**Kick-off: wheel drive for small robot cars**

We supply drives to a large maker of educational toy cars, which reopens our prices every year. It needs a small geared DC motor with a shaft end on both sides, to turn one wheel. Volume is 2,000,000 a year. This is a cheap product: every piece and every second of assembly counts.

**Performance.** At 6 V: 200 rpm without load and 0.078 N m at stall, a quarter of that lasting. The nominal reduction is 1:48. The car's H-bridge gives 3 to 6 V in both directions, 1.5 A at most. Owners solder on their own leads. A wheel on either side carries 0.5 kg, 5 N at the middle of its hub. Children push the car with the power off, so the wheel must turn the drive back unharmed.

**Room.** The body, without its shaft ends, may be 80 mm long, 25 mm high and 26 mm wide. Mass is 35 g at most.

**Interfaces**
- Wheel hub: bore 5.4 mm with two flats 3.7 mm apart, 8 mm deep, held by a 2.3 mm self-tapping screw in the shaft's end.
- Chassis plate: it lies against one broad side, from 8 to 25 mm behind the output axis. Two M3 through screws stand 17.5 mm apart, 20.5 mm behind that axis. A 4.2 mm locating hole lies on the centre line, 11 mm behind it.
- Front post: an M2.5 screw, parallel to the output, 13.5 mm ahead of its axis and at the same height.

**Use.** Indoors, 0 to 40 °C, with household dust. Plastics must be free of the phthalates restricted in toys. Schools want to exchange a worn motor without tools and without opening the gears.

Processes and suppliers are open.

## Design

**What the wheel asks of the motor**

The output and the ratio settle the motor. 200 rpm × 48 is 9,600 rpm. If the gears pass half the torque, 0.078 N m needs 78 / 48 / 0.5 = 3.3 mN m at the rotor. A brushed motor of frame 130 runs at 11,000 rpm bare and stalls at 3.6 mN m and 1.1 A, inside the 1.5 A supply. It is bought complete, because no motor of our own would compete at this price.

The load cases are stall torque at either shaft end, 5 N on a wheel hub 14.3 mm from the middle plane, and the wheel driving the train backwards.

**Fitting the train into 26 by 25 by 80 mm**

The motor is 27 mm long over its rear boss. Laid across the car it would exceed the 26 mm width before any gear is added, so it lies along the body and the drive turns a corner.

A worm turns the corner and gives the whole ratio in one step, but at 48:1 it will not run backwards when a child pushes the car. Bevel gears need both wheels set endwise. A crown gear runs with a plain spur pinion and hardly notices where that pinion sits along its shaft, which suits a motor that is simply pushed in.

The crown turns on a pin behind the output, and further gears pass the drive to and fro between these two axes. To end on the output axis the train needs two meshes or four. Two would each need nearly 7:1; a 9-tooth pinion at module 0.5 then wants a wheel over 31 mm across, too high for the body. Four meshes fit. A third axis 11 mm further back would make the body about 82 mm long, so the four wheels share two axes.

**Tooth counts for 11 mm centres**

The teeth are 9:29, 9:35, 15:29 and 12:24, which gives 48.5:1. The two middle pairs each total 44 teeth, and at module 0.5 that is exactly 11 mm. The last pair carries most and gets module 0.6. Its 36 teeth need 10.8 mm, and outward profile shift fills the rest.

At stall the last teeth carry 78 / 7.33 = 10.6 N. Over 2.55 mm of face, with a form factor near 0.25, the root stress is 10.6 / (2.55 × 0.6 × 0.25) = 28 MPa. Acetal yields near 65 MPa, so no metal gear is needed while the teeth bear evenly; the cocked gear is taken up below. The crown gear is nylon, so the two fastest meshes pair unlike plastics.

The second gear can cock on its pin. A hub under its wheel lengthens the bore to 5.9 mm and holds the tilt to about one degree.

**A shaft on both sides that still lets a gear turn on it**

The first gear turns about four times as fast as the output, on the same axis. If the output were one plastic shaft 5.4 mm thick, the first gear's pinion, 6.4 mm at its roots, would keep a wall under 0.5 mm. So a 2 mm steel spindle joins two acetal ends. One end is moulded in one with the output wheel. The other, the far stub, is pressed on from outside after the case is shut.

Knurled ends on the spindle carry the torque. The crests are held to 2.09 mm at most, so they pass the first gear's 2.1 mm bore as drawn; that bore still needs a lower limit above the crests. At stall the spindle sees about 60 MPa of shear at the knurl's root (78 N mm on 1.88 mm), little for hardened steel, which yields in shear above 300 MPa.

**Bearings without bushes**

The 5.5 mm journals run greased in plain holes of the case. A 5 N wheel load puts 5 × 21.6 / 15.7 = 6.9 N on the cover's 2.7 mm land, or 0.46 MPa. The last mesh at stall can add 10 N, for just over 1 MPa. At 200 rpm the surface moves at 0.06 m/s, so bronze bushes are left out unless the wear test calls for them.

Each stack of gears floats 0.3 mm between faces of the case. The far stub bears on nothing endwise, so the depth of its press cannot jam the gears.

**A case that opens and shuts without slides**

At 6,000 working hours a year, one drive must leave the line every 11 seconds. Nine pieces are injection moulded, all in tools without slides. The motor takes nearly 18 of the 35 g. A zinc case would weigh about six times a plastic one and break the limit, so both halves are ABS, with walls of 1.2 mm round the gears and 1 mm round the motor.

The halves part on the middle plane, through the motor's axis. Two 2 × 12 screws close the rear. At the nose, two pegs press into hexagon sockets 0.05 mm under their size and save two more screws. The M3 chassis screws also pass through both halves. The case screws' heads sit in recesses, 1.5 mm clear of the chassis plate.

The gear pin is a standard 2 × 18 dowel. It is tight in both halves and trapped between a socket floor in the base and the narrowed mouth of the cover's locating boss.

**Holding a motor that must come out by hand**

Screws into the motor's front would be out of reach once the gears are closed in. Stiff snap fingers would have to match the motor's length closely. An elastic strap takes up that length instead. It passes round the end cap and hooks onto both sides of the sleeve, behind the chassis plate, where the hooks may stand proud.

Soft PVC needs a plasticiser that would have to be kept off the restricted list. TPU needs none. The strap is about 1 mm short on each leg and should pull with about 11 N. The sleeve's flats take the motor's torque. The motor pinion's full teeth reach 0.9 mm past the crown's, so a motor that sits back a little loses no face width.

**Wiring**

Two pierced tags stand free beside the strap for the owner's leads. No wire enters the gearbox.

With leads soldered straight from the car to the tags, every change of motor would need an iron. Each drive for a school is therefore to come with a loose kit in its box, which isn't in the model yet: a keyed two-pole plug and its socket, both on short leads and rated 3 A, against 1.1 A at stall. The leads are insulated with silicone, because soft PVC would bring back the plasticiser that the strap avoids. The owner solders the plug's leads to the tags and the socket's to the car, once. Every spare motor is to come with the same plug fitted, wired so that it turns the same way.

**Building and servicing it**

1. Press the gear pin into the base and drop on the crown gear.
2. Set the first gear on its stand, where its hub centres it, and add the second gear.
3. Press the spindle into the output gear on the bench, slide it through the first gear and grease the train.
4. Press on the cover and drive the two screws.
5. Press on the far stub, with the tool bearing on both shaft tips so that the case takes no force.
6. Press the pinion on the motor, slide the motor in and stretch the strap over the hooks.

To exchange a motor wired with the kit, the plug is pulled, the strap comes off by hand and the motor slides out with its pinion. The spare therefore comes with its pinion fitted, as well as its plug.

**Check against the brief**

- Reduction: met, 48.5:1, within 1%.
- Speed: to be tested. With a tenth lost to drag, 9,900 / 48.5 = 204 rpm.
- Stall torque: to be tested. 3.6 × 0.9 × 48.5 × 0.5 = 79 mN m leaves a margin of about 1% before the fuse named below, and the gear efficiency is an estimate. If it falls short, the motor needs thicker wire still, within the 1.5 A.
- Lasting torque, running at 0 and 40 °C, and dust: to be tested; the bearings have no seals.
- Supply: met at stall, 1.1 A against 1.5. Missed at a sudden reversal from full speed, which draws about (6 + 5) / 5.5 = 2 A for a moment. The buyer must be asked whether the car's driver can let the wheel stop first; if it can't, the drive needs a current limiter set between 1.1 and 1.5 A.
- Wheel load: met on bearing pressure, just over 1 MPa against a yield near 40 for ABS; wear to be tested.
- Turning back by hand: no self-locking stage; to be tested.
- Body: met, 70.8 mm long with the motor's rear shaft end, 22.5 mm high and 23 mm wide over the hooks.
- Mass: met, about 29 g.
- Wheel, plate and post: met. The shaft is 5.4 mm thick halfway along its 8 mm flats, which are 3.7 mm apart at most, with a 1.9 mm screw hole. The M3 holes are 3.1 mm, the locating boss 4 mm and the post's hole 2.8 mm, all at the brief's places. The drafted shaft tightens in the hub over its last 4 mm.
- Phthalates: none is called for; the strap is TPU, the leads of kit and spares are to be insulated with silicone, and the hard plastics need no plasticiser. Suppliers must still declare this, for the bought motor too.
- Motor exchange: missed as modelled, because soldered leads need an iron. The kit must be added before release; plug, strap and motor then come out by hand with the gears closed. A car wired without the kit still needs an iron. The kit adds cost to school drives, and the plug to spares.
- Price and the 11-second line: not costed; both must be worked out before release.

Safety at a held stall is missed, and I do not accept that. There is no slip clutch, and a held stall overheats the coils in about a minute, so the car's driver must cut it off; but 1.1 A is within its limit, and a child could be burnt. Before release the motor must get a self-resetting fuse that trips on the motor's heat as well as on current, and thicker wire in the same number of turns, which makes up for the fuse's resistance and leaves the speed alone.

Both have still to be worked out with the motor's maker. Lasting torque draws about 0.18 + (1.1 − 0.18) / 4 = 0.41 A and must not trip the fuse, even at 40 °C. A wheel held at 3 V draws only 1.1 / 2 = 0.55 A and must trip it, even at 0 °C. Current alone hardly tells the two apart, so the fuse needs a place where it feels the coils' heat. The motor's resistance is 6 / 1.1 = 5.5 Ω, so each 0.1 Ω in the fuse takes nearly 2% of the stall torque until the wire makes up for it, and the thicker wire must still fit between the poles. The motor must then pass tests with the wheel held at 3 and 6 V, at 0 and 40 °C, and at lasting torque at 40 °C.

These weak spots stay open. When the second gear cocks, its tooth roots may see about 50 MPa against a yield near 65, which is lower at 40 °C; the stress must be worked out for that heat, and the gear given a closer bore or wider teeth if it is too high. A wheel on the far stub drives through two press fits, and the loosest is estimated to hold 0.10 N m against 0.078, before the acetal creeps; if aged samples slip, the spindle, its knurls and the bores they grip must be longer, since the output gear's bore has no room left for more knurl. At the worst tolerances the strap's pull may fall to about 6 N, and TPU slackens with time; the pull that the motor needs must be worked out, and the strap shortened to suit.

The motor modelled below has no fuse or thicker wire yet.

design.py (build123d, millimetres) builds the pieces and their assembly, and ends with product, the parts list, where each made piece names the folder of its shop programs. Its other words: bodies: what moves as one, the first standing still; joins: how the copies of a body hold; joints: a tree, each at 0 in the pose drawn; flexible: thin and springy; couples: gears, screws, belts and cables; order: each copy with the way it comes from, and how far; show: about six seconds of the product at work; part_of: the larger machine; yearly: how many are made in a year; spec: the ratings, loads, sizes and flows of such a product; drives: what moves each axis; tools: tool points with their payload; tolerances: datums, sizes and fits that matter, by piece. Part 1 of 2:

FILE: design.py
"""TT gear motor 1:48 with a shaft on both sides: x along the output, the nose at +y, the case's seam at x = 0."""
from functools import cache
from math import acos, cos, pi, radians, sin, tan

from build123d import *


# ---- Case. Lengths count from the output axis, levels from the seam.
HEIGHT = 22.5
HALF_WIDTH = 9.4
NOSE, REAR = 10.8, -26.2
NOSE_R, REAR_R, EDGE_R = 4.5, 0.8, 0.7
WALL, INSIDE_R, POST_BLEND_R = 1.2, 0.4, 0.7
DRAFT, PIN_DRAFT, SHUT_DRAFT = 1, 0.5, 3
LEAD_IN, SOFT_EDGE = 0.3, 0.3
AXIS_Z = HEIGHT / 2
CENTRES = 11  # from the output axis back to the gear pin
SLEEVE_END, SLEEVE_D, SLEEVE_FLATS, SLEEVE_R = -37.8, 22.3, 17.4, 1.5
MOTOR_SEAT, MOTOR_SEAT_W, POCKET_FLOOR, MOTOR_PLAY = -27, 9, -26.3, 0.2
MOUNT_X, MOUNT_PITCH, MOUNT_D = -20.5, 17.5, 3.1  # TT chassis bracket: two M3 screws, which pass at the moulding's low limit too
MOUNT_BOSS_D = 5
TAB_L, TAB_W, TAB_T, TAB_R, TAB_ROOT_R = 5, 5, 3.2, 0.8, 0.5
TAB_HOLE_D, TAB_HOLE_X = 2.8, 13.5  # for an M2.5 screw
LOCATOR_D, LOCATOR_H, LOCATOR_R, LOCATOR_HOLE_D = 4, 2, 0.5, 1.7
BEARING_RING_D, BEARING_RING_H = 7.4, 0.5
SCREW_X, SCREW_PITCH, SCREW_SEAT = -23, 12.2, 6.2
RECESS_D, RECESS_LINK = 4.4, 1.8
SCREW_BOSS_D, SCREW_PAD_D, SCREW_HOLE_D, PILOT_D = 4.2, 6.4, 2.2, 1.6
NOSE_PEG, REAR_PEG, PEG_CORE_D = (7.7, 8.9), (-24.2, 9.3), 1.8
PEG_D, PEG_H, PEG_POST_D = 1.6, 4, 3.4
PEG_PLAY = 0.15  # the rear pegs only guide
PEG_PRESS, PEG_SOCKET_L = 0.05, 4.5  # those at the nose are tight between the flats of hexagon sockets, and hold it shut with about 40 N each
HOOK_W, HOOK_TOP, HOOK_UNDER, HOOK_R = 4.2, 11.5, 10.6, 0.4
HOOK_FOOT, HOOK_CREST, HOOK_STEM, HOOK_TIP = -35.2, -33.2, -31.9, -30.7
HOOK_WINDOW_L, HOOK_WINDOW_W = 2.3, 4.6
PIN_PAD_LEVEL, PIN_BOSS_D, BEARING_BOSS_D = 8, 4.4, 7.8  # thrust faces inside the case
STAND_GAP_LEVEL, STAND_GAP_ARC = 5, 100  # where the first gear's stand opens to let the crown by

# ---- Output: TT wheel hub, 5.4 with two flats 3.7 apart, 8 deep, and a 2.3 self-tapping wheel screw
SHAFT_D, SHAFT_FLATS, FLATS_L, SHAFT_TIP = 5.4, 3.7, 8, 18.3
WHEEL_SCREW_D, WHEEL_SCREW_DEPTH = 1.9, 6
JOURNAL_D, JOURNAL_PLAY, JOURNAL_ROOT_R = 5.5, 0.15, 0.2  # greased plain bearings: 2.7 of land in the cover, 3.7 in the base
STUB_LEVEL, STUB_HUB_D, STUB_HUB_L = 5.4, 4.8, 1.5  # the far stub's journal ends short of the crown
AXLE_D, PIN_L, SPINDLE_L = 2, 18, 21
PIN_FOOT, PIN_SPARE, PIN_PRESS = -7.6, 0.5, 0.03  # the pin stands on the base's socket floor; the spare depth takes its length tolerance
RUN_PLAY, END_FLOAT = 0.1, 0.1  # gears on their axles; at each thrust face, 0.3 a stack
KNURL_L, FLUTE_DEPTH = 4.5, 0.1  # straight knurls
ROTOR_KNURL_D, ROTOR_FLUTES = 2.04, 12  # on the motor's shaft, over the crests
SPINDLE_KNURL_D, SPINDLE_FLUTES = 2.08, 24  # narrow crests, which cut into the stubs and key them
PINION_PRESS, STUB_PRESS = 0.07, 0.1  # the bores are this much under the crests' size
# Limits that keep these fits tight in every pair of pieces, and let the spindle's crests pass the first gear
PINION_BORE_LIMITS, STUB_BORE_LIMITS, SPINDLE_KNURL_LIMITS = [-0.035, 0.03], [-0.065, 0], [-0.04, 0.01]

# ---- Gears: teeth, profile shift, tip and root diameter, module; 29/9 x 35/9 x 29/15 x 24/12 = 48.5
# The spur pairs are shifted outward. That takes up the play of bores and bearings, which opens the mesh under load:
# the backlash is 0.05 with the axes centred and about 0.18 running, where the contact ratio is still 1.2.
# The last pair has the coarser teeth: at stall they carry 10.6 N, and their roots 30 MPa.
MODULE, LAST_MODULE, PRESSURE_ANGLE, THINNING, ROOT_R = 0.5, 0.6, 20, 0.06, 0.15
MOTOR_PINION, CROWN_TEETH = (9, 0.35, 5.7, 3.6, MODULE), 29
CROWN_PINION, FIRST_WHEEL = (9, 0.4, 5.8, 3.5, MODULE), (35, -0.2, 18.3, 16, MODULE)
FIRST_PINION, SECOND_WHEEL = (15, 0.25, 8.7, 6.4, MODULE), (29, -0.05, 15.4, 13.1, MODULE)
SECOND_PINION, OUTPUT_WHEEL = (12, 0.5, 8.8, 6.2, LAST_MODULE), (24, 0, 15.6, 13, LAST_MODULE)
CROWN_LEVEL, FIRST_LEVEL, SECOND_LEVEL, OUTPUT_LEVEL = -4.45, -0.3, 3.25, 5.35  # undersides of the wheels
WHEEL_W, OUTPUT_W = 1.8, 2.6
MOTOR_PINION_L, MOTOR_PINION_END = 5, 0.9  # its closed end stops on the shaft's tip; full teeth reach 0.9 past the crown's
FIRST_HUB_D, FIRST_HUB_L = 4.8, 1.5  # under the wheel: centres it in its stand until the spindle is in
SECOND_HUB_D, SECOND_HUB_L = 3.8, 1.25  # under the wheel: lengthens the bore to 5.9, against cocking
THRUST_HUB_D, THRUST_HUB_H = 3.8, 0.2  # on the first gear; keeps its teeth off the output gear
GATE_WELL_D, GATE_WELL_FLOOR_D, GATE_WELL_DEPTH = 1.8, 1.5, 0.5  # sinks the output gear's gate mark below its running face
WEB_T, RIM_T, WEB_R = 1.3, 1.35, 0.35
CROWN_D, CROWN_T, CROWN_TOOTH_H = 16.4, 1.4, 1.1
CROWN_FOOT_D = 6.2  # a plain foot, as high as the face teeth, shortens the mould's fins between the pinion's teeth
CROWN_TOOTH = [(6.8, 0.8, 0.44), (7.25, 1.26, 0.45), (8.1, 1.55, 0.32)]  # radius, width at root and at tip

STRAP_T, STRAP_W, STRAP_END_W, STRAP_BEND_R, STRAP_SPLAY = 1.2, 8.4, 11, 4, 2
STRAP_STEP, STRAP_TIP, STRAP_TIP_CROWN = -39, -29.7, 0.5
STRAP_NEAR, STRAP_FAR = 8.6, 9  # inner faces of the legs at the bends; the far one lies over the terminal block
STRAP_WINDOW_L, STRAP_WINDOW_W = 4.3, 5
STRAP_EYE_D, STRAP_EYE_L, STRAP_HOLE_PLAY, STRAP_CORNER_R = 13.2, 19, 0.3, 0.5
STRAP_MARK_D, STRAP_MARK_DEPTH, STRAP_MARK_Y = 4.6, 0.08, -41  # round ejector marks on the bends and the legs
# It is drawn unstretched, this far into the cap and the hooks. Pulled taut over the cap's corners, the near leg
# is stretched 0.85 and the far one 1.2, about 11 N in all; over half of that is left with a short motor and a long strap
STRAP_SQUEEZE, STRAP_BITE = 0.4, 0.6

# ---- Motor, frame 130. Depths count back from the can's front.
CAN_D, CAN_FLATS, CAN_L, CAN_R = 20.1, 15.1, 20, 1
CAN_T, CAN_FRONT_R, CAN_BOSS_D, CAN_BOSS_H = 0.5, 0.9, 6.1, 1.6
TONGUE_W, TONGUE_ROOT, TONGUE_DROP, TONGUE_SLOT_W, TONGUE_SLOT_L = 2.3, 2.1, 1.8, 1.1, 2.5
DENT_W, DENT_L, DENT_DEPTH = 2, 1.6, 1
CAP_L, CAP_R, CAP_FLAT_R = 5, 3, 2
CAP_FACET, CAP_FACET_ANGLE = 9.85, 38  # a narrow flat beside each tag: from the axis, and round from the groove
CAP_BOSS_D, CAP_BOSS_H, CAP_BOSS_FLAT = 9.6, 2, 3.7
CAP_MARK_X, CAP_MARK = -3.1, (4.8, 0.8, 0.4)  # the slot in the boss: length, width, depth
GROOVE_W, GROOVE_DEPTH = 3.8, 2.9
BLOCK_TOP, BLOCK_W, BLOCK_L = 9.15, 11, 3.8
CAP_SPIGOT, CAP_WALL, CHAMBER_R, SHAFT_HOLE_D = 3.2, 1, 3, 2.4
TAG_X, TAG_TIP, TAG_W, TAG_CORNER = 8, 8.5, 2.1, 0.4
TAG_EYE_Y, TAG_EYE = 7.1, (1.8, 1.2)
LEAF_T, LEAF_Y, LEAF_DEPTH, BRUSH_W = 0.2, 2.9, 22.3, 2
ROTOR_D, ROTOR_REAR, ROTOR_REAR_R = 2, 28, 0.7
ROTOR_FRONT = 9.5
BUSH_D, BUSH_L, BUSH_PLAY = 4.9, 1.8, 0.04
MAGNET_BORE, MAGNET_ARC, MAGNET_W, MAGNET_FROM, MAGNET_L = 13.5, 110, 13.2, 5, 10.5
SPRING_WIRE, SPRING_X, SPRING_L = 0.6, 6.3, 9
CORE_D, CORE_HUB_D, CORE_FROM, CORE_L, POLES = 12.8, 4.4, 7, 6.5, 3
ARM_W, SHOE_T, SHOE_ARC, INSULATOR_T = 2.2, 1.1, 96, 0.6
COIL_FROM, COIL_TO, COIL_T, COIL_LEAD_D = 2.3, 4.3, 1.9, 0.3
COMMUTATOR_D, SEGMENT_T, SEGMENT_GAP, SEGMENT_FROM, SEGMENT_L = 3.6, 0.3, 0.4, 17.9, 5.8
TANG_R, TANG_W, THRUST_D = 4, 2.2, 3.2

# ---- Case screw, TAPPING 2x12
SCREW_D, SCREW_L, SCREW_POINT_D, SCREW_POINT_L = 2, 12, 0.4, 1.6
SCREW_HEAD_D, SCREW_HEAD_H, SCREW_HEAD_R = 3.8, 1.66, 0.8
CROSS_D, CROSS_W, CROSS_DEPTH = 2.2, 0.5, 1.2

# ---- Worked out from the above
PINION_TURN = 180 / MOTOR_PINION[0]  # half a tooth, to mesh with the crown
INNER_FACE = HALF_WIDTH - WALL
BEARING_D, PIN_SOCKET_D, STUB_BORE_D = JOURNAL_D + JOURNAL_PLAY, AXLE_D - PIN_PRESS, SPINDLE_KNURL_D - STUB_PRESS
GATE_WELL_X = (THRUST_HUB_D + GATE_WELL_D) / 2
CAP_REAR = CAN_L + CAP_L
STRAP_BACK = MOTOR_SEAT - CAP_REAR + STRAP_SQUEEZE
STRAP_WINDOW_Z = HOOK_STEM - STRAP_BITE - STRAP_WINDOW_L / 2 - STRAP_BACK
SPINDLE_KNURLS = [2 * LEAD_IN - SPINDLE_L / 2, SPINDLE_L / 2 - 2 * LEAD_IN - KNURL_L]  # where each begins
MOUNT_HOLES = [(MOUNT_X, side * MOUNT_PITCH / 2) for side in (1, -1)]
SCREWS = [(SCREW_X, side * SCREW_PITCH / 2) for side in (1, -1)]
NOSE_PEGS = [(NOSE_PEG[0], side * NOSE_PEG[1]) for side in (1, -1)]
REAR_PEGS = [(REAR_PEG[0], side * REAR_PEG[1]) for side in (1, -1)]
POLE_ANGLES = [360 * k / POLES for k in range(POLES)]
UP = (Align.CENTER, Align.CENTER, Align.MIN)
DOWN = (Align.CENTER, Align.CENTER, Align.MAX)


def slope(angle):
    return tan(radians(angle))


def polar(radius, angle):
    return radius * cos(angle), radius * sin(angle)


def drafted_r(d, length):
    """The radius that a core pin or peg of diameter d has left after that length."""
    return d / 2 - length * slope(PIN_DRAFT)


def rims(part, radius, level=None):
    """The full circles of that radius on a part, at one level if it is given."""
    circles = [e for e in part.edges().filter_by(GeomType.CIRCLE) if e.is_closed and abs(e.radius - radius) < 0.001]
    return [e for e in circles if level is None or abs(e.arc_center.Z - level) < 0.001]


def flatted(d, flats, corner_r=0):
    """A circle with two flats, which face along x."""
    with BuildSketch() as outline:
        Circle(d / 2)
        Rectangle(flats, d + 1, mode=Mode.INTERSECT)
        if corner_r:
            fillet([v for v in outline.vertices() if abs(v.X) > flats / 2 - 0.01], corner_r)
    return outline.sketch


def sector(radius, arc):
    """A slice of a circle, centred on +x."""
    with BuildSketch() as pie:
        with BuildLine():
            rim = CenterArc((0, 0), radius, -arc / 2, arc)
            Polyline(rim @ 0, (0, 0), rim @ 1)
        make_face()
    return pie.sketch


def knurl(d, flutes):
    """The section of a straight knurl: what is pressed out of the flutes stands up as crests."""
    with BuildSketch() as section:
        Circle(d / 2)
        with PolarLocations(d / 2, flutes, 180 / flutes):
            RegularPolygon(FLUTE_DEPTH, 4, mode=Mode.SUBTRACT)
    return section.sketch


def cap_boss(play=0):
    """The D-shaped boss on the motor's end cap."""
    with BuildSketch() as outline:
        Circle((CAP_BOSS_D + play) / 2)
        split(bisect_by=Plane.YZ.offset(CAP_BOSS_FLAT + play / 2), keep=Keep.BOTTOM)
    return outline.sketch


# ======== Case halves: x toward the nose, z outward from the seam, which is the parting line


def case_outline(inset=0):
    with BuildSketch() as outline:
        with Locations(((NOSE + REAR) / 2, 0)):
            Rectangle(NOSE - REAR - 2 * inset, HEIGHT - 2 * inset)
        fillet(outline.vertices().group_by(Axis.X)[-1], NOSE_R - inset)
        if inset < REAR_R:
            fillet(outline.vertices().group_by(Axis.X)[0], REAR_R - inset)
    return outline.sketch


def across(x):
    """The plane across the body at x; its own x runs outward from the seam, and it faces the motor."""
    return Plane((x, 0, 0), x_dir=(0, 0, 1), z_dir=(-1, 0, 0))


@cache
def gear_room():
    """The hollow of a half, between the posts in its four corners."""
    with BuildPart() as room:
        with BuildSketch() as plan:
            add(case_outline(WALL))
            for side in (1, -1):
                with Locations((MOUNT_X, side * HEIGHT / 2)):
                    SlotCenterToCenter(HEIGHT - MOUNT_PITCH, MOUNT_BOSS_D, rotation=90, mode=Mode.SUBTRACT)
                with Locations((REAR, side * SCREW_PITCH / 2)):
                    SlotCenterToCenter(2 * (SCREW_X - REAR), SCREW_BOSS_D, mode=Mode.SUBTRACT)
                with Locations((REAR, side * HEIGHT / 2)):
                    Rectangle(2 * (MOUNT_X - REAR) - WALL, HEIGHT - SCREW_PITCH - WALL, mode=Mode.SUBTRACT)
                with Locations((NOSE_PEG[0], side * NOSE_PEG[1])):
                    SlotCenterPoint(polar(NOSE_R, side * pi / 4), (0, 0), PEG_POST_D, mode=Mode.SUBTRACT)
            offset(amount=-POST_BLEND_R)  # in and out again rounds every corner
            offset(amount=POST_BLEND_R)
        extrude(amount=INNER_FACE, taper=DRAFT)
        fillet(room.edges().group_by(Axis.Z)[-1], INSIDE_R)
    return room.part


@cache
def motor_pocket(reach=1):
    """The sleeve's bore with the lead-in at its mouth, and reach beyond it."""
    d, flats, mouth = CAN_D + MOTOR_PLAY, CAN_FLATS + MOTOR_PLAY, SLEEVE_END + LEAD_IN
    flare = flatted(d + 2 * LEAD_IN, flats + 2 * LEAD_IN, CAN_R + LEAD_IN)
    with BuildPart() as pocket:
        with BuildSketch(across(mouth)):
            add(flatted(d, flats, CAN_R))
        with BuildSketch(across(SLEEVE_END)):
            add(flare)
        loft()
        extrude(across(SLEEVE_END) * flare, reach)
        extrude(across(mouth) * flatted(d, flats, CAN_R), mouth - REAR)
        split(bisect_by=Plane((POCKET_FLOOR, 0, 0), z_dir=(-1, 0, -slope(PIN_DRAFT))))
        # the pad that the can's front seats on; with its draft, it touches where the front's rounding begins
        with BuildSketch():
            with Locations((MOTOR_SEAT + (CAN_FLATS / 2 - CAN_FRONT_R) * slope(PIN_DRAFT), 0)):
                Rectangle(2 * WALL, MOTOR_SEAT_W, align=(Align.MIN, Align.CENTER))
        extrude(amount=HALF_WIDTH, taper=-PIN_DRAFT, mode=Mode.SUBTRACT)
    return pocket.part


@cache
def hook_window():
    """The window in front of a hook: the core reaches through it to form the lip's underside."""
    with BuildPart() as window:
        with BuildSketch(Plane.XY.offset(HOOK_UNDER)):
            with Locations((HOOK_STEM + HOOK_WINDOW_L / 2, 0)):
                Rectangle(HOOK_WINDOW_L, HOOK_WINDOW_W)
        extrude(amount=CAN_FLATS / 2 - HOOK_UNDER, taper=-SHUT_DRAFT)
    return window.part


def case_half(room):
    """What base and cover share: tray, half sleeve, half tab, hook and mounting holes."""
    with BuildPart() as half:
        # tray
        extrude(case_outline(), HALF_WIDTH, taper=DRAFT)
        fillet(half.edges().group_by(Axis.Z)[-1], EDGE_R)
        # sleeve, with its end drafted
        with BuildPart() as sleeve:
            extrude(across(REAR + WALL / 2) * flatted(SLEEVE_D, SLEEVE_FLATS, SLEEVE_R), REAR + WALL - SLEEVE_END)
            split(bisect_by=Plane.XY)
            split(bisect_by=Plane((SLEEVE_END, 0, 0), z_dir=(1, 0, -slope(DRAFT))))
        # nose tab
        with BuildSketch() as tab:
            with Locations((NOSE + (TAB_L - WALL / 2) / 2, 0)):
                Rectangle(TAB_L + WALL / 2, TAB_W)
            fillet(tab.vertices().group_by(Axis.X)[-1], TAB_R)
        extrude(amount=TAB_T / 2, taper=DRAFT)
        on_nose = half.edges().filter_by_position(Axis.X, NOSE - WALL / 4, NOSE).filter_by_position(Axis.Z, TAB_T / 8, TAB_T / 2 + 0.01)
        fillet(on_nose, TAB_ROOT_R)
        with Locations((TAB_HOLE_X, 0)):
            Cylinder(TAB_HOLE_D / 2, TAB_T, mode=Mode.SUBTRACT)
        # hook: the strap is pulled up its ramp and over its lip, and springs back against the stem
        with BuildPart() as hook:
            with BuildSketch(Plane.XZ) as side_view:
                root = SLEEVE_FLATS / 2
                Polygon((HOOK_FOOT, root), (HOOK_TIP, root), (HOOK_TIP, HOOK_TOP), (HOOK_CREST, HOOK_TOP), align=None)
                fillet(side_view.vertices().group_by(Axis.Y)[-1], HOOK_R)
            extrude(amount=HOOK_W / 2, both=True)
            draft(hook.faces().filter_by(Axis.Y), Plane.XY.offset(root), SHUT_DRAFT)
        add(hook_window(), mode=Mode.SUBTRACT)
        # inside
        add(room, mode=Mode.SUBTRACT)
        add(motor_pocket(), mode=Mode.SUBTRACT)
        with BuildSketch(across(REAR + 2 * WALL)):
            Circle((CAN_BOSS_D + MOTOR_PLAY / 2) / 2)  # centres the motor's boss and lets its pinion through
        extrude(amount=4 * WALL, mode=Mode.SUBTRACT)
        # mounting holes, cored from both sides
        with BuildSketch(Plane.XY.offset(SCREW_SEAT)):
            with Locations(*MOUNT_HOLES):
                Circle(MOUNT_D / 2)
        extrude(amount=HALF_WIDTH, mode=Mode.SUBTRACT)
        with Locations(*MOUNT_HOLES):
            Cone(drafted_r(MOUNT_D, -SCREW_SEAT), MOUNT_D / 2, SCREW_SEAT, align=UP, mode=Mode.SUBTRACT)
    return half.part


@cache
def make_case_base():
    crown_seat, stand_top = END_FLOAT - CROWN_LEVEL, END_FLOAT - FIRST_LEVEL
    boss_foot_r = PIN_BOSS_D / 2 + (INNER_FACE - crown_seat) * slope(DRAFT)
    stand_foot_r = BEARING_BOSS_D / 2 + (INNER_FACE - stand_top) * slope(DRAFT)
    with BuildPart() as base:
        add(case_half(gear_room()))
        # the far stub's plain bearing; its boss runs on as a stand that carries the first gear, open toward the crown
        with Locations((0, 0, stand_top)):
            Cone(BEARING_BOSS_D / 2, stand_foot_r, INNER_FACE - stand_top, align=UP)
        fillet(rims(base, stand_foot_r, INNER_FACE), INSIDE_R)
        with BuildSketch(Plane.XY.offset(STAND_GAP_LEVEL)):
            add(sector(BEARING_D, STAND_GAP_ARC), rotation=180)
        extrude(amount=-STAND_GAP_LEVEL, taper=-DRAFT, mode=Mode.SUBTRACT)
        Cone(BEARING_D / 2 + STAND_GAP_LEVEL * slope(DRAFT), BEARING_D / 2, STAND_GAP_LEVEL, align=UP, mode=Mode.SUBTRACT)
        Cylinder(BEARING_D / 2, HALF_WIDTH, align=UP, mode=Mode.SUBTRACT)
        chamfer(rims(base, BEARING_D / 2, HALF_WIDTH), LEAD_IN)
        # tall boss that grips the gear pin and carries the crown
        with Locations((-CENTRES, 0, crown_seat)):
            Cone(PIN_BOSS_D / 2, boss_foot_r, INNER_FACE - crown_seat, align=UP)
            Cylinder(PIN_SOCKET_D / 2, -PIN_FOOT - crown_seat, align=UP, mode=Mode.SUBTRACT)
        fillet(rims(base, boss_foot_r, INNER_FACE), INSIDE_R)
        chamfer(rims(base, PIN_SOCKET_D / 2, crown_seat), LEAD_IN)
        # pilot holes of the case screws
        with Locations(*SCREWS):
            Cone(PILOT_D / 2, drafted_r(PILOT_D, INNER_FACE), INNER_FACE, align=UP, mode=Mode.SUBTRACT)
        chamfer(rims(base, PILOT_D / 2, 0), LEAD_IN)
        # four pegs locate the cover; the posts at the nose are cored from outside
        with Locations(*NOSE_PEGS, *REAR_PEGS):
            Cone(drafted_r(PEG_D, PEG_H), PEG_D / 2, PEG_H, align=DOWN)
        with Locations(*[(x, y, WALL) for x, y in NOSE_PEGS]):
            Cone(drafted_r(PEG_D, INNER_FACE), PEG_D / 2, INNER_FACE, align=UP, mode=Mode.SUBTRACT)
        chamfer(rims(base, drafted_r(PEG_D, PEG_H), -PEG_H), LEAD_IN)
    return base.part


@cache
def make_case_cover():
    thrust_face = OUTPUT_LEVEL + WEB_T + END_FLOAT
    with BuildPart() as room:
        add(gear_room())
        with Locations(*[(x, y, SCREW_SEAT - WALL) for x, y in SCREWS]):  # pads under the screw heads
            Cone(SCREW_PAD_D / 2, SCREW_PAD_D / 2 + HALF_WIDTH * slope(DRAFT), HALF_WIDTH, align=UP, mode=Mode.SUBTRACT)
    with BuildPart() as cover:
        add(case_half(room.part))
        # the output's plain bearing: a raised ring outside; the boss inside reaches into the wheel and takes its thrust
        with Locations((0, 0, HALF_WIDTH)):
            Cylinder(BEARING_RING_D / 2, BEARING_RING_H, align=UP)
        fillet(rims(cover, BEARING_RING_D / 2, HALF_WIDTH + BEARING_RING_H), SOFT_EDGE)
        with Locations((0, 0, thrust_face)):
            Cylinder(BEARING_BOSS_D / 2, INNER_FACE - thrust_face, align=UP)
            Cylinder(BEARING_D / 2, HALF_WIDTH, align=UP, mode=Mode.SUBTRACT)
        fillet(rims(cover, BEARING_BOSS_D / 2, INNER_FACE), INSIDE_R)
        chamfer(rims(cover, BEARING_D / 2, thrust_face), LEAD_IN)
        chamfer(rims(cover, BEARING_D / 2, HALF_WIDTH + BEARING_RING_H), LEAD_IN / 2)
        # hollow locating boss: its bore grips the gear pin over 1.9, and its narrower mouth keeps the pin in
        with BuildSketch(Plane.XY.offset(HALF_WIDTH)):
            with Locations((-CENTRES, 0)):
                Circle(LOCATOR_D / 2)
        extrude(amount=LOCATOR_H, taper=DRAFT)
        fillet(rims(cover, LOCATOR_D / 2 - LOCATOR_H * slope(DRAFT)), LOCATOR_R)
        with Locations((-CENTRES, 0, PIN_PAD_LEVEL)):
            Cylinder(PIN_BOSS_D / 2, INNER_FACE - PIN_PAD_LEVEL, align=UP)
            Cylinder(PIN_SOCKET_D / 2, PIN_FOOT + PIN_L + PIN_SPARE - PIN_PAD_LEVEL, align=UP, mode=Mode.SUBTRACT)
            Cylinder(LOCATOR_HOLE_D / 2, HALF_WIDTH, align=UP, mode=Mode.SUBTRACT)
        chamfer(rims(cover, PIN_SOCKET_D / 2, PIN_PAD_LEVEL), LEAD_IN)
        fillet(rims(cover, LOCATOR_HOLE_D / 2, HALF_WIDTH + LOCATOR_H), SOFT_EDGE / 2)
        # screw holes; their recesses break into the mounting holes
        with BuildSketch(Plane.XY.offset(SCREW_SEAT)):
            for screw, hole in zip(SCREWS, MOUNT_HOLES):
                with Locations(screw):
                    Circle(RECESS_D / 2)
                SlotCenterPoint((Vector(screw) + Vector(hole)) / 2, hole, RECESS_LINK)
        extrude(amount=HALF_WIDTH, mode=Mode.SUBTRACT)
        with Locations(*SCREWS):
            Cone(drafted_r(SCREW_HOLE_D, -SCREW_SEAT), SCREW_HOLE_D / 2, SCREW_SEAT, align=UP, mode=Mode.SUBTRACT)
        # sockets of the rear pegs
        with Locations(*REAR_PEGS):
            Cone((PEG_D + PEG_PLAY) / 2, drafted_r(PEG_D + PEG_PLAY, SCREW_SEAT - WALL), SCREW_SEAT - WALL, align=UP, mode=Mode.SUBTRACT)
        # hexagon sockets of the nose pegs; beyond them the posts are cored from outside
        with BuildSketch():
            with Locations(*NOSE_PEGS):
                RegularPolygon((PEG_D - PEG_PRESS) / 2, 6, major_radius=False)
        extrude(amount=PEG_SOCKET_L, taper=PIN_DRAFT, mode=Mode.SUBTRACT)
        with Locations(*[(x, y, PEG_SOCKET_L) for x, y in NOSE_PEGS]):
            Cone(drafted_r(PEG_CORE_D, HALF_WIDTH - PEG_SOCKET_L), PEG_CORE_D / 2, HALF_WIDTH - PEG_SOCKET_L, align=UP, mode=Mode.SUBTRACT)
        with Locations(*NOSE_PEGS, *REAR_PEGS):  # lead-ins
            Cone(PEG_D / 2 + LEAD_IN, PEG_D / 2 - LEAD_IN, 2 * LEAD_IN, align=UP, mode=Mode.SUBTRACT)
    return cover.part


# ======== Gears: z along the axis from the wheel's underside


def root_radius(gear):
    return gear[3] / 2


def tip_radius(gear):
    return gear[2] / 2


@cache
def spur(gear):
    """The outline of an involute gear, with thinned teeth and rounded roots."""
    teeth, shift, _, _, module = gear
    pressure = radians(PRESSURE_ANGLE)
    base, root, tip = module * teeth / 2 * cos(pressure), root_radius(gear), tip_radius(gear)

    def half_angle(radius):
        roll = acos(min(1, base / radius))
        on_pitch = (pi / 2 + 2 * shift * tan(pressure) - THINNING / module) / teeth
        return on_pitch + (tan(pressure) - pressure) - (tan(roll) - roll)

    start = max(base, root + ROOT_R * 1.2)
    radii = [start + (tip - start) * (k / 5) ** 1.5 for k in range(6)]
    with BuildSketch() as tooth:
        with BuildLine():
            flank = Spline([polar(r, half_angle(r)) for r in radii])
            Line((0, 0), flank @ 0)
            mirror(about=Plane.XZ)
            ThreePointArc(flank @ 1, (tip, 0), polar(tip, -half_angle(tip)))
        make_face()
    with BuildSketch() as outline:
        Circle(root)
        with PolarLocations(0, teeth):
            add(tooth.sketch)
        fillet([v for v in outline.vertices() if abs(Vector(v).length - root) < 0.001], ROOT_R)
    return outline.sketch


def pinion_on(gear, height):
    """A pinion standing on z = 0; the upper ends of its teeth are chamfered to slide into mesh."""
    with BuildPart() as pinion:
        extrude(spur(gear), height)
        with BuildSketch(Plane.XZ):
            with Locations((tip_radius(gear), height)):
                RegularPolygon(LEAD_IN, 4)
        revolve(axis=Axis.Z, mode=Mode.SUBTRACT)
    return pinion.part


def hub_under(d, length):
    """A drafted hub that hangs from z = 0."""
    with BuildPart() as hub:
        Cone(d / 2 - length * slope(DRAFT), d / 2, length, align=DOWN)
    return hub.part


def compound_gear(wheel, pinion, height, hub_d, hub_l):
    """A wheel with its pinion on top and a hub below, not yet bored."""
    with BuildPart() as gear:
        extrude(spur(wheel), WHEEL_W)
        with BuildSketch(Plane.XY.offset(WEB_T)):  # the web is cored between pinion and rim
            Circle(root_radius(wheel) - RIM_T)
            Circle(root_radius(pinion), mode=Mode.SUBTRACT)
        extrude(amount=WHEEL_W, mode=Mode.SUBTRACT)
        fillet(rims(gear, root_radius(wheel) - RIM_T, WEB_T), WEB_R)
        add(pinion_on(pinion, height))
        add(hub_under(hub_d, hub_l))
        fillet(rims(gear, hub_d / 2, 0), JOURNAL_ROOT_R)
    return gear.part


@cache
def make_motor_pinion():
    """Closed at its front end: it is filled from the middle of that end, so the ring round the shaft has no weld line."""
    bore_r = (ROTOR_KNURL_D - PINION_PRESS) / 2
    with BuildPart() as pinion:
        add(pinion_on(MOTOR_PINION, MOTOR_PINION_L))
        Cylinder(bore_r, MOTOR_PINION_L - MOTOR_PINION_END, align=UP, mode=Mode.SUBTRACT)
        chamfer(rims(pinion, bore_r, 0), LEAD_IN)
    return pinion.part


@cache
def make_crown_gear():
    height, bore_r = SECOND_LEVEL - SECOND_HUB_L - END_FLOAT - CROWN_LEVEL, (AXLE_D + RUN_PLAY) / 2
    with BuildPart() as tooth:  # a face gear's tooth: its flanks lean more toward the rim
        for radius, root_w, tip_w in CROWN_TOOTH:
            with BuildSketch(Plane.YZ.offset(radius)):
                top = CROWN_T + CROWN_TOOTH_H
                Polygon((-root_w / 2, CROWN_T), (root_w / 2, CROWN_T), (tip_w / 2, top), (-tip_w / 2, top), align=None)
        loft(ruled=True)
    with BuildPart() as crown:
        Cylinder(CROWN_D / 2, CROWN_T, align=UP)
        with PolarLocations(0, CROWN_TEETH):
            add(tooth.part)
        add(pinion_on(CROWN_PINION, height))
        Cylinder(CROWN_FOOT_D / 2, CROWN_T + CROWN_TOOTH_H, align=UP)
        Cylinder(bore_r, height, align=UP, mode=Mode.SUBTRACT)
        chamfer(rims(crown, bore_r, 0), LEAD_IN)
    return crown.part


@cache
def make_first_gear():
    height, bore_r = OUTPUT_LEVEL - END_FLOAT - FIRST_LEVEL, (AXLE_D + RUN_PLAY) / 2
    with BuildPart() as gear:
        add(compound_gear(FIRST_WHEEL, FIRST_PINION, height - THRUST_HUB_H, FIRST_HUB_D, FIRST_HUB_L))
        Cylinder(THRUST_HUB_D / 2, height, align=UP)
        Hole(bore_r)
        chamfer(rims(gear, bore_r, height), LEAD_IN)
    return gear.part


@cache
def make_second_gear():
    height, bore_r = PIN_PAD_LEVEL - END_FLOAT - SECOND_LEVEL, (AXLE_D + RUN_PLAY) / 2
    with BuildPart() as gear:
        add(compound_gear(SECOND_WHEEL, SECOND_PINION, height, SECOND_HUB_D, SECOND_HUB_L))
        Hole(bore_r)
        chamfer(rims(gear, bore_r, -SECOND_HUB_L), LEAD_IN)
    return gear.part


def wheel_end(start, tip):
    """The straight journal from start, and the flatted end with the wheel screw's hole. The end is drafted: 5.4 halfway along the flats, 3.7 at their shoulder."""
    shoulder = tip - FLATS_L
    with BuildPart() as end:
        with Locations((0, 0, shoulder)):
            Cylinder(JOURNAL_D / 2, shoulder - start, align=DOWN)
            Cone(JOURNAL_D / 2, SHAFT_D - JOURNAL_D / 2, FLATS_L, align=UP)
        with BuildSketch(Plane.YZ):
            Polygon((SHAFT_FLATS / 2, shoulder), (SHAFT_D, shoulder), (SHAFT_D, tip), (drafted_r(SHAFT_FLATS, FLATS_L), tip), align=None)
            mirror(about=Plane.YZ)
        extrude(amount=SHAFT_D, both=True, mode=Mode.SUBTRACT)
        chamfer(end.edges().group_by(Axis.Z)[-1], LEAD_IN)
        with Locations((0, 0, tip)):
            Cone(drafted_r(WHEEL_SCREW_D, WHEEL_SCREW_DEPTH), WHEEL_SCREW_D / 2, WHEEL_SCREW_DEPTH, align=DOWN, mode=Mode.SUBTRACT)
    return end.part


@cache
def make_output_gear():
    with BuildPart() as gear:
        with BuildSketch():
            add(spur(OUTPUT_WHEEL), rotation=180 / OUTPUT_WHEEL[0])  # a gap in line with the flats
        extrude(amount=OUTPUT_W)
        # the recess inside the rim takes the cover's bearing boss and a store of grease
        with Locations((0, 0, WEB_T)):
            Cylinder(root_radius(OUTPUT_WHEEL) - RIM_T, OUTPUT_W, align=UP, mode=Mode.SUBTRACT)
        fillet(rims(gear, root_radius(OUTPUT_WHEEL) - RIM_T, WEB_T), WEB_R)
        add(wheel_end(WEB_T, SHAFT_TIP - OUTPUT_LEVEL))
        fillet(rims(gear, JOURNAL_D / 2, WEB_T), JOURNAL_ROOT_R)
        # the bore ends where the flats begin; its floor, 1.8 thick, stops the spindle
        Cylinder(STUB_BORE_D / 2, SPINDLE_L / 2 - OUTPUT_LEVEL, align=UP, mode=Mode.SUBTRACT)
        chamfer(rims(gear, STUB_BORE_D / 2, 0), LEAD_IN)
        with Locations((GATE_WELL_X, 0)):
            Cone(GATE_WELL_D / 2, GATE_WELL_FLOOR_D / 2, GATE_WELL_DEPTH, align=UP, mode=Mode.SUBTRACT)
    return gear.part


@cache
def make_far_stub():
    """Pressed on from outside once the case is shut. It bears on nothing endwise, so the depth of the press sets no end float."""
    with BuildPart() as stub:
        add(wheel_end(0, SHAFT_TIP - STUB_LEVEL))
        add(hub_under(STUB_HUB_D, STUB_HUB_L))
        Cone(STUB_HUB_D / 2 - LEAD_IN * slope(DRAFT), JOURNAL_D / 2, LEAD_IN, align=DOWN)  # leads the journal into its bearing
        with Locations((0, 0, SPINDLE_L / 2 - STUB_LEVEL)):
            Cylinder(STUB_BORE_D / 2, SPINDLE_L, align=DOWN, mode=Mode.SUBTRACT)
        chamfer(rims(stub, STUB_BORE_D / 2, -STUB_HUB_L), LEAD_IN)
    return stub.part


@cache
def make_spindle():
    """Hardened, and knurled at both ends, where it is pressed into the output gear and the far stub. The crests pass the first gear's bore."""
    with BuildPart() as spindle:
        Cylinder(AXLE_D / 2, SPINDLE_L)
        chamfer(rims(spindle, AXLE_D / 2), LEAD_IN)
        for start in SPINDLE_KNURLS:
            with Locations((0, 0, start)):
                Cylinder(SPINDLE_KNURL_D / 2, KNURL_L, align=UP, mode=Mode.SUBTRACT)
            extrude(Plane.XY.offset(start) * knurl(SPINDLE_KNURL_D, SPINDLE_FLUTES), KNURL_L)
    return spindle.part


# ======== Strap: z along the legs from the inside of its back


def strap_side_of(grow):
    """All that lies inside the U, seen edge on; grow moves its face outward."""
    length = STRAP_TIP + 2 * STRAP_TIP_CROWN - STRAP_BACK
    out, back = (length - STRAP_BEND_R) * slope(STRAP_SPLAY), (STRAP_BEND_R + grow) * slope(STRAP_SPLAY)
    near, far = STRAP_NEAR + grow, STRAP_FAR + grow
    with BuildSketch(Plane.XZ) as side:
        Polygon((back - far, -grow), (near - back, -grow), (near + out, length), (-far - out, length), align=None)
        fillet(side.vertices().group_by(Axis.Y)[0], STRAP_BEND_R + grow)
    return side.sketch


@cache
def strap_windows():
    with BuildPart() as windows:
        with BuildSketch(Plane.YZ):
            with Locations((0, STRAP_WINDOW_Z)):
                RectangleRounded(STRAP_WINDOW_W, STRAP_WINDOW_L, STRAP_CORNER_R / 2)
        extrude(amount=HOOK_TOP, both=True)
    return windows.part


@cache
def make_strap():
    step, tip = STRAP_STEP - STRAP_BACK, STRAP_TIP - STRAP_BACK
    with BuildPart() as widths:
        # the legs, with their widened ends
        with BuildSketch(Plane.YZ):
            with BuildLine():
                waist, end = STRAP_W / 2, STRAP_END_W / 2
                edge = FilletPolyline((waist - step * slope(DRAFT) / 2, -2 * STRAP_T), (waist + step * slope(DRAFT) / 2, step - STRAP_T / 2),
                                      (end - (tip - step) * slope(DRAFT), step), (end, tip), radius=STRAP_CORNER_R)
                mirror(about=Plane.YZ)
                ThreePointArc((end, tip), (0, tip + STRAP_TIP_CROWN), (-end, tip))
                Line(edge @ 0, edge @ 0 - Vector(2 * (edge @ 0).X, 0))
            make_face()
        extrude(amount=HOOK_TOP, both=True)
        # the back swells round the cap's boss
        with BuildSketch(Plane.XY.offset(-2 * STRAP_T)):
            Ellipse(STRAP_EYE_L / 2, STRAP_EYE_D / 2)
        extrude(amount=2 * STRAP_T + STRAP_BEND_R)
    with BuildPart() as marks:
        with BuildSketch(Plane.YZ):
            with Locations((0, STRAP_MARK_Y - STRAP_BACK)):
                Circle(STRAP_MARK_D / 2)
        extrude(amount=HOOK_TOP, both=True)
        for side, leg in ((1, STRAP_NEAR), (-1, STRAP_FAR)):
            with BuildSketch(Plane((side * (leg - STRAP_BEND_R), 0, STRAP_BEND_R), z_dir=(side, 0, -1))):
                Circle(STRAP_MARK_D / 2)
            extrude(amount=STRAP_BEND_R + 2 * STRAP_T)
        extrude(strap_side_of(STRAP_T - STRAP_MARK_DEPTH), STRAP_EYE_D, both=True, mode=Mode.SUBTRACT)
    with BuildPart() as strap:
        extrude(strap_side_of(STRAP_T), STRAP_EYE_D, both=True)
        extrude(strap_side_of(0), STRAP_EYE_D, both=True, mode=Mode.SUBTRACT)
        add(widths.part, mode=Mode.INTERSECT)
        extrude(cap_boss(STRAP_HOLE_PLAY), STRAP_BEND_R, both=True, mode=Mode.SUBTRACT)
        add([strap_windows(), marks.part], mode=Mode.SUBTRACT)
    return strap.part


# ======== Bought: the 130 motor, z along its shaft from the can's front, flats facing along x


def behind(depth):
    return Plane.XY.offset(-depth)


def can_bore():
    return flatted(CAN_D - 2 * CAN_T, CAN_FLATS - 2 * CAN_T, CAN_R - CAN_T)


@cache
def make_motor_can():
    root = CAN_L - TONGUE_ROOT
    with BuildPart() as can:
        extrude(flatted(CAN_D, CAN_FLATS, CAN_R), -CAN_L)
        fillet(can.edges().group_by(Axis.Z)[-1], CAN_FRONT_R)
        Cylinder(CAN_BOSS_D / 2, CAN_BOSS_H, align=UP)
        fillet(rims(can, CAN_BOSS_D / 2, CAN_BOSS_H), SOFT_EDGE)
        extrude(behind(CAN_T) * can_bore(), -CAN_L, mode=Mode.SUBTRACT)
        Cylinder(BUSH_D / 2, 2 * (BUSH_L - CAN_T), mode=Mode.SUBTRACT)
        Cylinder(THRUST_D / 2, CAN_BOSS_H, align=UP, mode=Mode.SUBTRACT)
        # on each round side two slots free a tongue, which is bent down into the cap's groove
        with BuildSketch(Plane.XZ):
            with Locations((0, -CAN_L)):
                Rectangle(TONGUE_W + TONGUE_SLOT_W, 2 * (TONGUE_ROOT - CAN_T))
                with GridLocations(TONGUE_W + TONGUE_SLOT_W, 0, 2, 1):
                    SlotOverall(2 * TONGUE_SLOT_L, TONGUE_SLOT_W, rotation=90)
        extrude(amount=CAN_D, both=True, mode=Mode.SUBTRACT)
        with PolarLocations(CAN_D / 2 - CAN_T / 2, 2, 90):
            with Locations((0, 0, -root)):
                Box(TONGUE_DROP - CAN_T / 2, TONGUE_W, CAN_T, align=(Align.MAX, Align.CENTER, Align.MAX))
        # dents near the front stop the magnets
        with PolarLocations(CAN_D / 2, 2, 90):
            with Locations((-CAN_T / 2, 0, -MAGNET_FROM)):
                Box(DENT_DEPTH + CAN_T / 2, DENT_W + 2 * CAN_T, DENT_L + 2 * CAN_T, align=(Align.MAX, Align.CENTER, Align.MIN))
            with Locations((0, 0, CAN_T - MAGNET_FROM)):
                Box(2 * DENT_DEPTH, DENT_W, DENT_L, align=UP, mode=Mode.SUBTRACT)
    return can.part


def leaf_path():
    """A brush leaf seen along the shaft: the tag runs in along the block, the arm reaches across the commutator."""
    with BuildSketch() as path:
        Polygon((-TAG_X, TAG_TIP), (-TAG_X - LEAF_T, TAG_TIP), (-TAG_X - LEAF_T, LEAF_Y), (BRUSH_W, LEAF_Y),
                (BRUSH_W, LEAF_Y + LEAF_T), (-TAG_X, LEAF_Y + LEAF_T), align=None)
    return path.sketch


@cache
def make_motor_cap():
    with BuildPart() as cap:
        with Locations(behind(CAN_L)):
            Cylinder(CAN_D / 2, CAP_L, align=DOWN)
        fillet(rims(cap, CAN_D / 2, -CAP_REAR), CAP_R)
        with BuildSketch(Plane.XZ) as flats:
            with Locations((0, -CAP_REAR / 2)):
                Rectangle(CAN_FLATS, CAP_REAR)
            fillet(flats.vertices().group_by(Axis.Y)[0], CAP_FLAT_R)
        extrude(amount=CAN_D, both=True, mode=Mode.INTERSECT)
        with BuildSketch(behind(CAN_L)):  # facets beside the tags
            with PolarLocations(CAP_FACET, 2, 90 + CAP_FACET_ANGLE, 180 - 2 * CAP_FACET_ANGLE, endpoint=True):
                Rectangle(CAP_WALL, CAN_FLATS, align=(Align.MIN, Align.CENTER))
        extrude(amount=-CAP_L, mode=Mode.SUBTRACT)
        extrude(behind(CAN_L) * can_bore(), CAP_SPIGOT)
        # terminal block on the far flat
        with BuildSketch(Plane.XZ) as block:
            with Locations((-BLOCK_TOP / 2, -CAN_L - BLOCK_L / 2)):
                Rectangle(BLOCK_TOP, BLOCK_L)
            fillet(block.vertices().group_by(Axis.Y)[0].sort_by(Axis.X)[0], CAP_FLAT_R)
        extrude(amount=BLOCK_W / 2, both=True)
        # rear bearing boss
        extrude(behind(CAP_REAR) * cap_boss(), -CAP_BOSS_H)
        fillet(cap.edges().group_by(Axis.Z)[0], SOFT_EDGE)
        with Locations((CAP_MARK_X, 0, -CAP_REAR - CAP_BOSS_H)):
            Box(*CAP_MARK, rotation=(0, 0, 90), align=UP, mode=Mode.SUBTRACT)
        # grooves for the can's tongues
        with BuildSketch(behind(CAN_L - TONGUE_ROOT)):
            with PolarLocations(CAN_D / 2, 2, 90):
                SlotOverall(2 * GROOVE_DEPTH, GROOVE_W)
        extrude(amount=-CAN_L, mode=Mode.SUBTRACT)
        # brush chamber, bush seat and the slots of the leaves
        with BuildSketch(behind(CAP_REAR - CAP_WALL)):
            RectangleRounded(CAN_FLATS - 2 * (CAN_T + CAP_WALL), CAN_D - 2 * (GROOVE_DEPTH + CAP_WALL), CHAMBER_R)
        extrude(amount=CAN_L, mode=Mode.SUBTRACT)
        with Locations(behind(CAP_REAR - CAP_WALL)):
            Cylinder(BUSH_D / 2, BUSH_L, align=DOWN, mode=Mode.SUBTRACT)
            Cylinder(SHAFT_HOLE_D / 2, CAN_L, align=DOWN, mode=Mode.SUBTRACT)
        with BuildSketch(behind(LEAF_DEPTH)):
            add(leaf_path())
            mirror(about=Plane.XZ)
        extrude(amount=TAG_W / 2, both=True, mode=Mode.SUBTRACT)
    return cap.part


@cache
def make_brush_leaf():
    with BuildPart() as leaf:
        extrude(leaf_path(), TAG_W / 2, both=True)
        chamfer(leaf.edges().group_by(Axis.Y)[-1].filter_by(Axis.X), TAG_CORNER)
        with BuildSketch(Plane.YZ):
            with Locations((TAG_EYE_Y, 0)):
                SlotOverall(*TAG_EYE)
        extrude(amount=-BLOCK_TOP, mode=Mode.SUBTRACT)
    return leaf.part


@cache
def make_brush():
    with BuildPart() as brush:
        Box(BRUSH_W, LEAF_Y, TAG_W, align=(Align.CENTER, Align.MIN, Align.CENTER))
        Cylinder(COMMUTATOR_D / 2, TAG_W, mode=Mode.SUBTRACT)
    return brush.part


@cache
def make_motor_bush():
    with BuildPart() as bush:
        Cylinder(BUSH_D / 2, BUSH_L, align=UP)
        Hole((ROTOR_D + BUSH_PLAY) / 2)
    return bush.part


@cache
def make_magnet():
    with BuildPart() as magnet:
        with BuildSketch(behind(MAGNET_FROM)):
            add(sector(CAN_D / 2 - CAN_T, MAGNET_ARC), rotation=90)
            Circle(MAGNET_BORE / 2, mode=Mode.SUBTRACT)
            Rectangle(MAGNET_W, CAN_D, mode=Mode.INTERSECT)
        extrude(amount=-MAGNET_L)
    return magnet.part


@cache
def make_magnet_spring():
    """A wire U whose legs push the two magnets apart, against the can."""
    edge = radians(90 - MAGNET_ARC / 2)
    spread, bow = SPRING_X * tan(edge) - SPRING_WIRE / 2 / cos(edge), SPRING_WIRE - MAGNET_FROM - MAGNET_L
    with BuildPart() as spring:
        with BuildLine(Plane.YZ.offset(SPRING_X)) as wire:
            FilletPolyline((spread, bow + SPRING_L), (spread, bow), (-spread, bow), (-spread, bow + SPRING_L), radius=2 * SPRING_WIRE)
        with BuildSketch(Plane((SPRING_X, spread, bow + SPRING_L))):
            Circle(SPRING_WIRE / 2)
        sweep(path=wire.line)
    return spring.part


@cache
def make_rotor_shaft():
    with BuildPart() as shaft:
        with Locations(behind(ROTOR_REAR)):
            Cylinder(ROTOR_D / 2, ROTOR_FRONT + ROTOR_REAR, align=UP)
        fillet(rims(shaft, ROTOR_D / 2, -ROTOR_REAR), ROTOR_REAR_R)
        chamfer(rims(shaft, ROTOR_D / 2, ROTOR_FRONT), LEAD_IN)
        # straight knurl under the pinion; its flutes also let the air out of the bore
        with Locations((0, 0, ROTOR_FRONT - LEAD_IN)):
            Cylinder(ROTOR_KNURL_D / 2, KNURL_L, align=DOWN, mode=Mode.SUBTRACT)
        extrude(Plane.XY.offset(ROTOR_FRONT - LEAD_IN) * knurl(ROTOR_KNURL_D, ROTOR_FLUTES), -KNURL_L)
    return shaft.part


def lamination():
    with BuildSketch() as sheet:
        with PolarLocations(0, POLES):
            add(sector(CORE_D / 2, SHOE_ARC))
        Circle(CORE_D / 2 - SHOE_T, mode=Mode.SUBTRACT)
        with PolarLocations(0, POLES):
            Rectangle((CORE_D - SHOE_T) / 2, ARM_W, align=(Align.MIN, Align.CENTER))
        Circle(CORE_HUB_D / 2)
        Circle(ROTOR_D / 2, mode=Mode.SUBTRACT)
    return sheet.sketch


@cache
def make_rotor_core():
    with BuildPart() as core:
        extrude(behind(CORE_FROM) * lamination(), -CORE_L)
    return core.part


@cache
def make_core_insulator():
    with BuildPart() as insulator:
        extrude(lamination(), INSULATOR_T)
    return insulator.part


@cache
def make_rotor_coil():
    """Wound round one pole; its two ends are soldered to the tangs on either side, so the three form a delta."""
    middle, inside = CORE_FROM + CORE_L / 2, CORE_L + 2 * INSULATOR_T
    with BuildPart() as coil:
        with BuildSketch(Plane.YZ.offset(COIL_FROM)):
            with Locations((0, -middle)):
                RectangleRounded(ARM_W + 2 * COIL_T, inside + 2 * COIL_T, COIL_T)
                Rectangle(ARM_W, inside, mode=Mode.SUBTRACT)
        extrude(amount=COIL_TO - COIL_FROM)
        with Locations(*[(COIL_FROM + COIL_LEAD_D, side * (ARM_W / 2 + COIL_T - COIL_LEAD_D), -SEGMENT_FROM) for side in (1, -1)]):
            Cylinder(COIL_LEAD_D / 2, SEGMENT_FROM - middle, align=UP)
    return coil.part

@cache
def make_commutator_hub():
    start = CORE_FROM + CORE_L + INSULATOR_T
    with BuildPart() as hub:
        with Locations(behind(start)):
            Cylinder(CORE_HUB_D / 2, SEGMENT_FROM - start, align=DOWN)
            Cylinder(COMMUTATOR_D / 2 - SEGMENT_T, CAP_REAR - CAP_WALL - END_FLOAT - start, align=DOWN)
        Cylinder(ROTOR_D / 2, CAP_REAR, align=DOWN, mode=Mode.SUBTRACT)
    return hub.part


@cache
def make_commutator_segment():
    arc = 360 / POLES - 360 * SEGMENT_GAP / (pi * COMMUTATOR_D)
    with BuildPart() as segment:
        extrude(behind(SEGMENT_FROM) * sector(COMMUTATOR_D / 2, arc), SEGMENT_L, dir=(0, 0, -1))
        with Locations(behind(SEGMENT_FROM)):
            Box(TANG_R, TANG_W, SEGMENT_T, align=(Align.MIN, Align.CENTER, Align.MAX))
        Cylinder(COMMUTATOR_D / 2 - SEGMENT_T, CAP_REAR, align=DOWN, mode=Mode.SUBTRACT)
    return segment.part


@cache
def make_thrust_sleeve():
    with BuildPart() as sleeve:
        with Locations(behind(CAN_T + END_FLOAT)):
            Cylinder(THRUST_D / 2, CORE_FROM - INSULATOR_T - CAN_T - END_FLOAT, align=DOWN)
        Cylinder(ROTOR_D / 2, CORE_FROM, align=DOWN, mode=Mode.SUBTRACT)
    return sleeve.part


# ======== Bought: standard parts


@cache
def make_gear_pin():
    with BuildPart() as pin:
        Cylinder(AXLE_D / 2, PIN_L, align=UP)
        chamfer(rims(pin, AXLE_D / 2), AXLE_D / 10)
    return pin.part


@cache
def make_case_screw():
    with BuildPart() as screw:
        Cylinder(SCREW_HEAD_D / 2, SCREW_HEAD_H, align=UP)
        fillet(rims(screw, SCREW_HEAD_D / 2, SCREW_HEAD_H), SCREW_HEAD_R)
        Cylinder(SCREW_D / 2, SCREW_L - SCREW_POINT_L, align=DOWN)
        with Locations((0, 0, -SCREW_L)):
            Cone(SCREW_POINT_D / 2, SCREW_D / 2, SCREW_POINT_L, align=UP)
        for plane in (Plane.XZ, Plane.YZ):  # cross recess
            with BuildSketch(plane):
                floor = SCREW_HEAD_H - CROSS_DEPTH
                Polygon((-CROSS_D / 2, SCREW_HEAD_H), (-CROSS_W / 2, floor), (CROSS_W / 2, floor), (CROSS_D / 2, SCREW_HEAD_H), align=None)
            extrude(amount=CROSS_W / 2, both=True, mode=Mode.SUBTRACT)
    return screw.part


# ======== Assembly


def near_side(x, y, z=AXIS_Z):
    """A piece's z toward +x, its x toward the nose."""
    return Location((x, y, z), (90, 90, 0))


def far_side(x):
    """A piece's z toward -x, its x toward the nose."""
    return Location((x, 0, AXIS_Z), (-90, -90, 0))


def in_motor(ahead=0, turn=0, flip=0):
    """A piece's z along the motor's shaft, ahead of the can's front."""
    return Location((0, MOTOR_SEAT + ahead, AXIS_Z), (flip - 90, 0, turn))


if __name__ == "__main__":
    assembly = Compound(children=[
        far_side(0) * make_case_base(),  # Case base-1
        near_side(0, 0) * make_case_cover(),  # Case cover-1
        *[near_side(SCREW_SEAT, y, z=AXIS_Z + z) * make_case_screw() for y, z in SCREWS],  # Case screw
        near_side(PIN_FOOT, -CENTRES) * make_gear_pin(),  # Gear pin-1
        in_motor(STRAP_BACK - MOTOR_SEAT) * make_strap(),  # Strap-1
        in_motor(ROTOR_FRONT + MOTOR_PINION_END - MOTOR_PINION_L, PINION_TURN) * make_motor_pinion(),  # Motor pinion-1
        near_side(CROWN_LEVEL, -CENTRES) * make_crown_gear(),  # Crown gear-1
        near_side(FIRST_LEVEL, 0) * make_first_gear(),  # First gear-1
        near_side(SECOND_LEVEL, -CENTRES) * make_second_gear(),  # Second gear-1
        near_side(OUTPUT_LEVEL, 0) * make_output_gear(),  # Output gear-1
        far_side(-STUB_LEVEL) * make_far_stub(),  # Far stub-1
        near_side(0, 0) * make_spindle(),  # Spindle-1
        in_motor() * make_motor_can(),  # Motor can-1
        in_motor() * make_motor_cap(),  # Motor cap-1
        *[in_motor(ahead) * make_motor_bush() for ahead in (-CAN_T, CAP_WALL - CAP_REAR - BUSH_L)],  # Motor bush
        *[in_motor(turn=turn) * make_magnet() for turn in (0, 180)],  # Magnet
        in_motor() * make_magnet_spring(),  # Magnet spring-1
        *[in_motor(-LEAF_DEPTH, flip=flip) * make_brush_leaf() for flip in (0, 180)],  # Brush leaf
        *[in_motor(-LEAF_DEPTH, flip=flip) * make_brush() for flip in (0, 180)],  # Brush
        in_motor() * make_rotor_shaft(),  # Rotor shaft-1
        in_motor() * make_rotor_core(),  # Rotor core-1
        *[in_motor(-depth) * make_core_insulator() for depth in (CORE_FROM, CORE_FROM + CORE_L + INSULATOR_T)],  # Core insulator
        *[in_motor(turn=turn) * make_rotor_coil() for turn in POLE_ANGLES],  # Rotor coil
        in_motor() * make_commutator_hub(),  # Commutator hub-1
        *[in_motor(turn=turn + 180 / POLES) * make_commutator_segment() for turn in POLE_ANGLES],  # Commutator segment
        in_motor() * make_thrust_sleeve(),  # Thrust sleeve-1
    ])


MOTOR = "small brushed DC motor 130, 3-6 V, 11000 rpm, 3.6 mN m and 1.1 A stalled, side tags, knurled shaft end"


def copies(name, count):
    return [f"{name}-{k + 1}" for k in range(count)]


def of_motor(material, finish, grams):
    return {"bought": MOTOR, "material": material, "finish": finish, "grams": grams}


STATOR = ["Motor can-1", "Motor cap-1", "Magnet spring-1", *copies("Motor bush", 2), *copies("Magnet", 2), *copies("Brush leaf", 2), *copies("Brush", 2)]
ROTOR = ["Rotor shaft-1", "Rotor core-1", "Commutator hub-1", "Thrust sleeve-1", *copies("Core insulator", 2), *copies("Rotor coil", POLES),
         *copies("Commutator segment", POLES)]
WHEEL_SEAT = [SHAFT_TIP - FLATS_L / 2, 0, AXIS_Z]
# At 6 V the gears' drag takes a tenth of the motor's speed and torque, and the four meshes pass about half of the rest:
# 9900 rpm / 48.5 = 204 rpm, and 3.3 mN m x 48.5 x 0.5 = 0.08 N m.
STALL_TORQUE, NO_LOAD_RPM = 0.078, 200  # as rated, N m and rpm

product = {
    "name": "TT gear motor 1:48, shaft on both sides",
    "yearly": 2000000,
    "pieces": {
        "Case base": {"folder": "case_base", "material": "ABS", "finish": "#f7e01e plastic"},
        "Case cover": {"folder": "case_cover", "material": "ABS", "finish": "#f7e01e plastic"},
        "Strap": {"folder": "strap", "material": "TPU", "finish": "clear", "flexible": True},
        "Motor pinion": {"folder": "motor_pinion", "material": "acetal (POM)", "finish": "white plastic"},
        "Crown gear": {"folder": "crown_gear", "material": "PA6", "finish": "#f1ead6 plastic"},
        "First gear": {"folder": "first_gear", "material": "acetal (POM)", "finish": "white plastic"},
        "Second gear": {"folder": "second_gear", "material": "acetal (POM)", "finish": "white plastic"},
        "Output gear": {"folder": "output_gear", "material": "acetal (POM)", "finish": "white plastic"},
        "Far stub": {"folder": "far_stub", "material": "acetal (POM)", "finish": "white plastic"},
        "Spindle": {"folder": "spindle", "material": "bolt steel 23MnB4", "finish": "steel"},
        "Gear pin": {"bought": "ISO2338 2x18"},
        "Case screw": {"bought": "TAPPING 2x12", "finish": "zinc steel"},
        "Motor can": of_motor("steel", "zinc steel", 5.6),
        "Motor cap": of_motor("nylon", "black plastic", 1.3),
        "Motor bush": of_motor("sintered bronze", "bronze", 0.19),
        "Magnet": of_motor("ferrite", "dark grey plastic", 2.1),
        "Magnet spring": of_motor("spring steel", "steel", 0.06),
        "Brush leaf": of_motor("phosphor bronze", "bronze", 0.06),
        "Brush": of_motor("carbon", "dark grey plastic", 0.01),
        "Rotor shaft": of_motor("steel", "steel", 0.9),
        "Rotor core": of_motor("electrical steel", "steel", 3.2),
        "Core insulator": of_motor("nylon", "white plastic", 0.04),
        "Rotor coil": of_motor("copper", "copper", 0.45),
        "Commutator hub": of_motor("nylon", "white plastic", 0.07),
        "Commutator segment": of_motor("copper", "copper", 0.06),
        "Thrust sleeve": of_motor("brass", "brass", 0.2),
    },
    "bodies": {
        "case": ["Case base-1", "Case cover-1", *copies("Case screw", 2), "Gear pin-1", "Strap-1", *STATOR],
        "output": ["Output gear-1", "Spindle-1", "Far stub-1"],
        "second gear": ["Second gear-1"],
        "first gear": ["First gear-1"],
        "crown": ["Crown gear-1"],
        "rotor": ["Motor pinion-1", *ROTOR],
    },
    "joins": [
        ["Case base-1", "Case cover-1", "press"],  # the two pegs at the nose
        ["Gear pin-1", "Case base-1", "press"],
        ["Gear pin-1", "Case cover-1", "press"],
        ["Spindle-1", "Output gear-1", "press"],
        ["Spindle-1", "Far stub-1", "press"],
        ["Motor pinion-1", "Rotor shaft-1", "press"],
        ["Strap-1", "Case base-1", "snap"],
        ["Strap-1", "Case cover-1", "snap"],
    ],
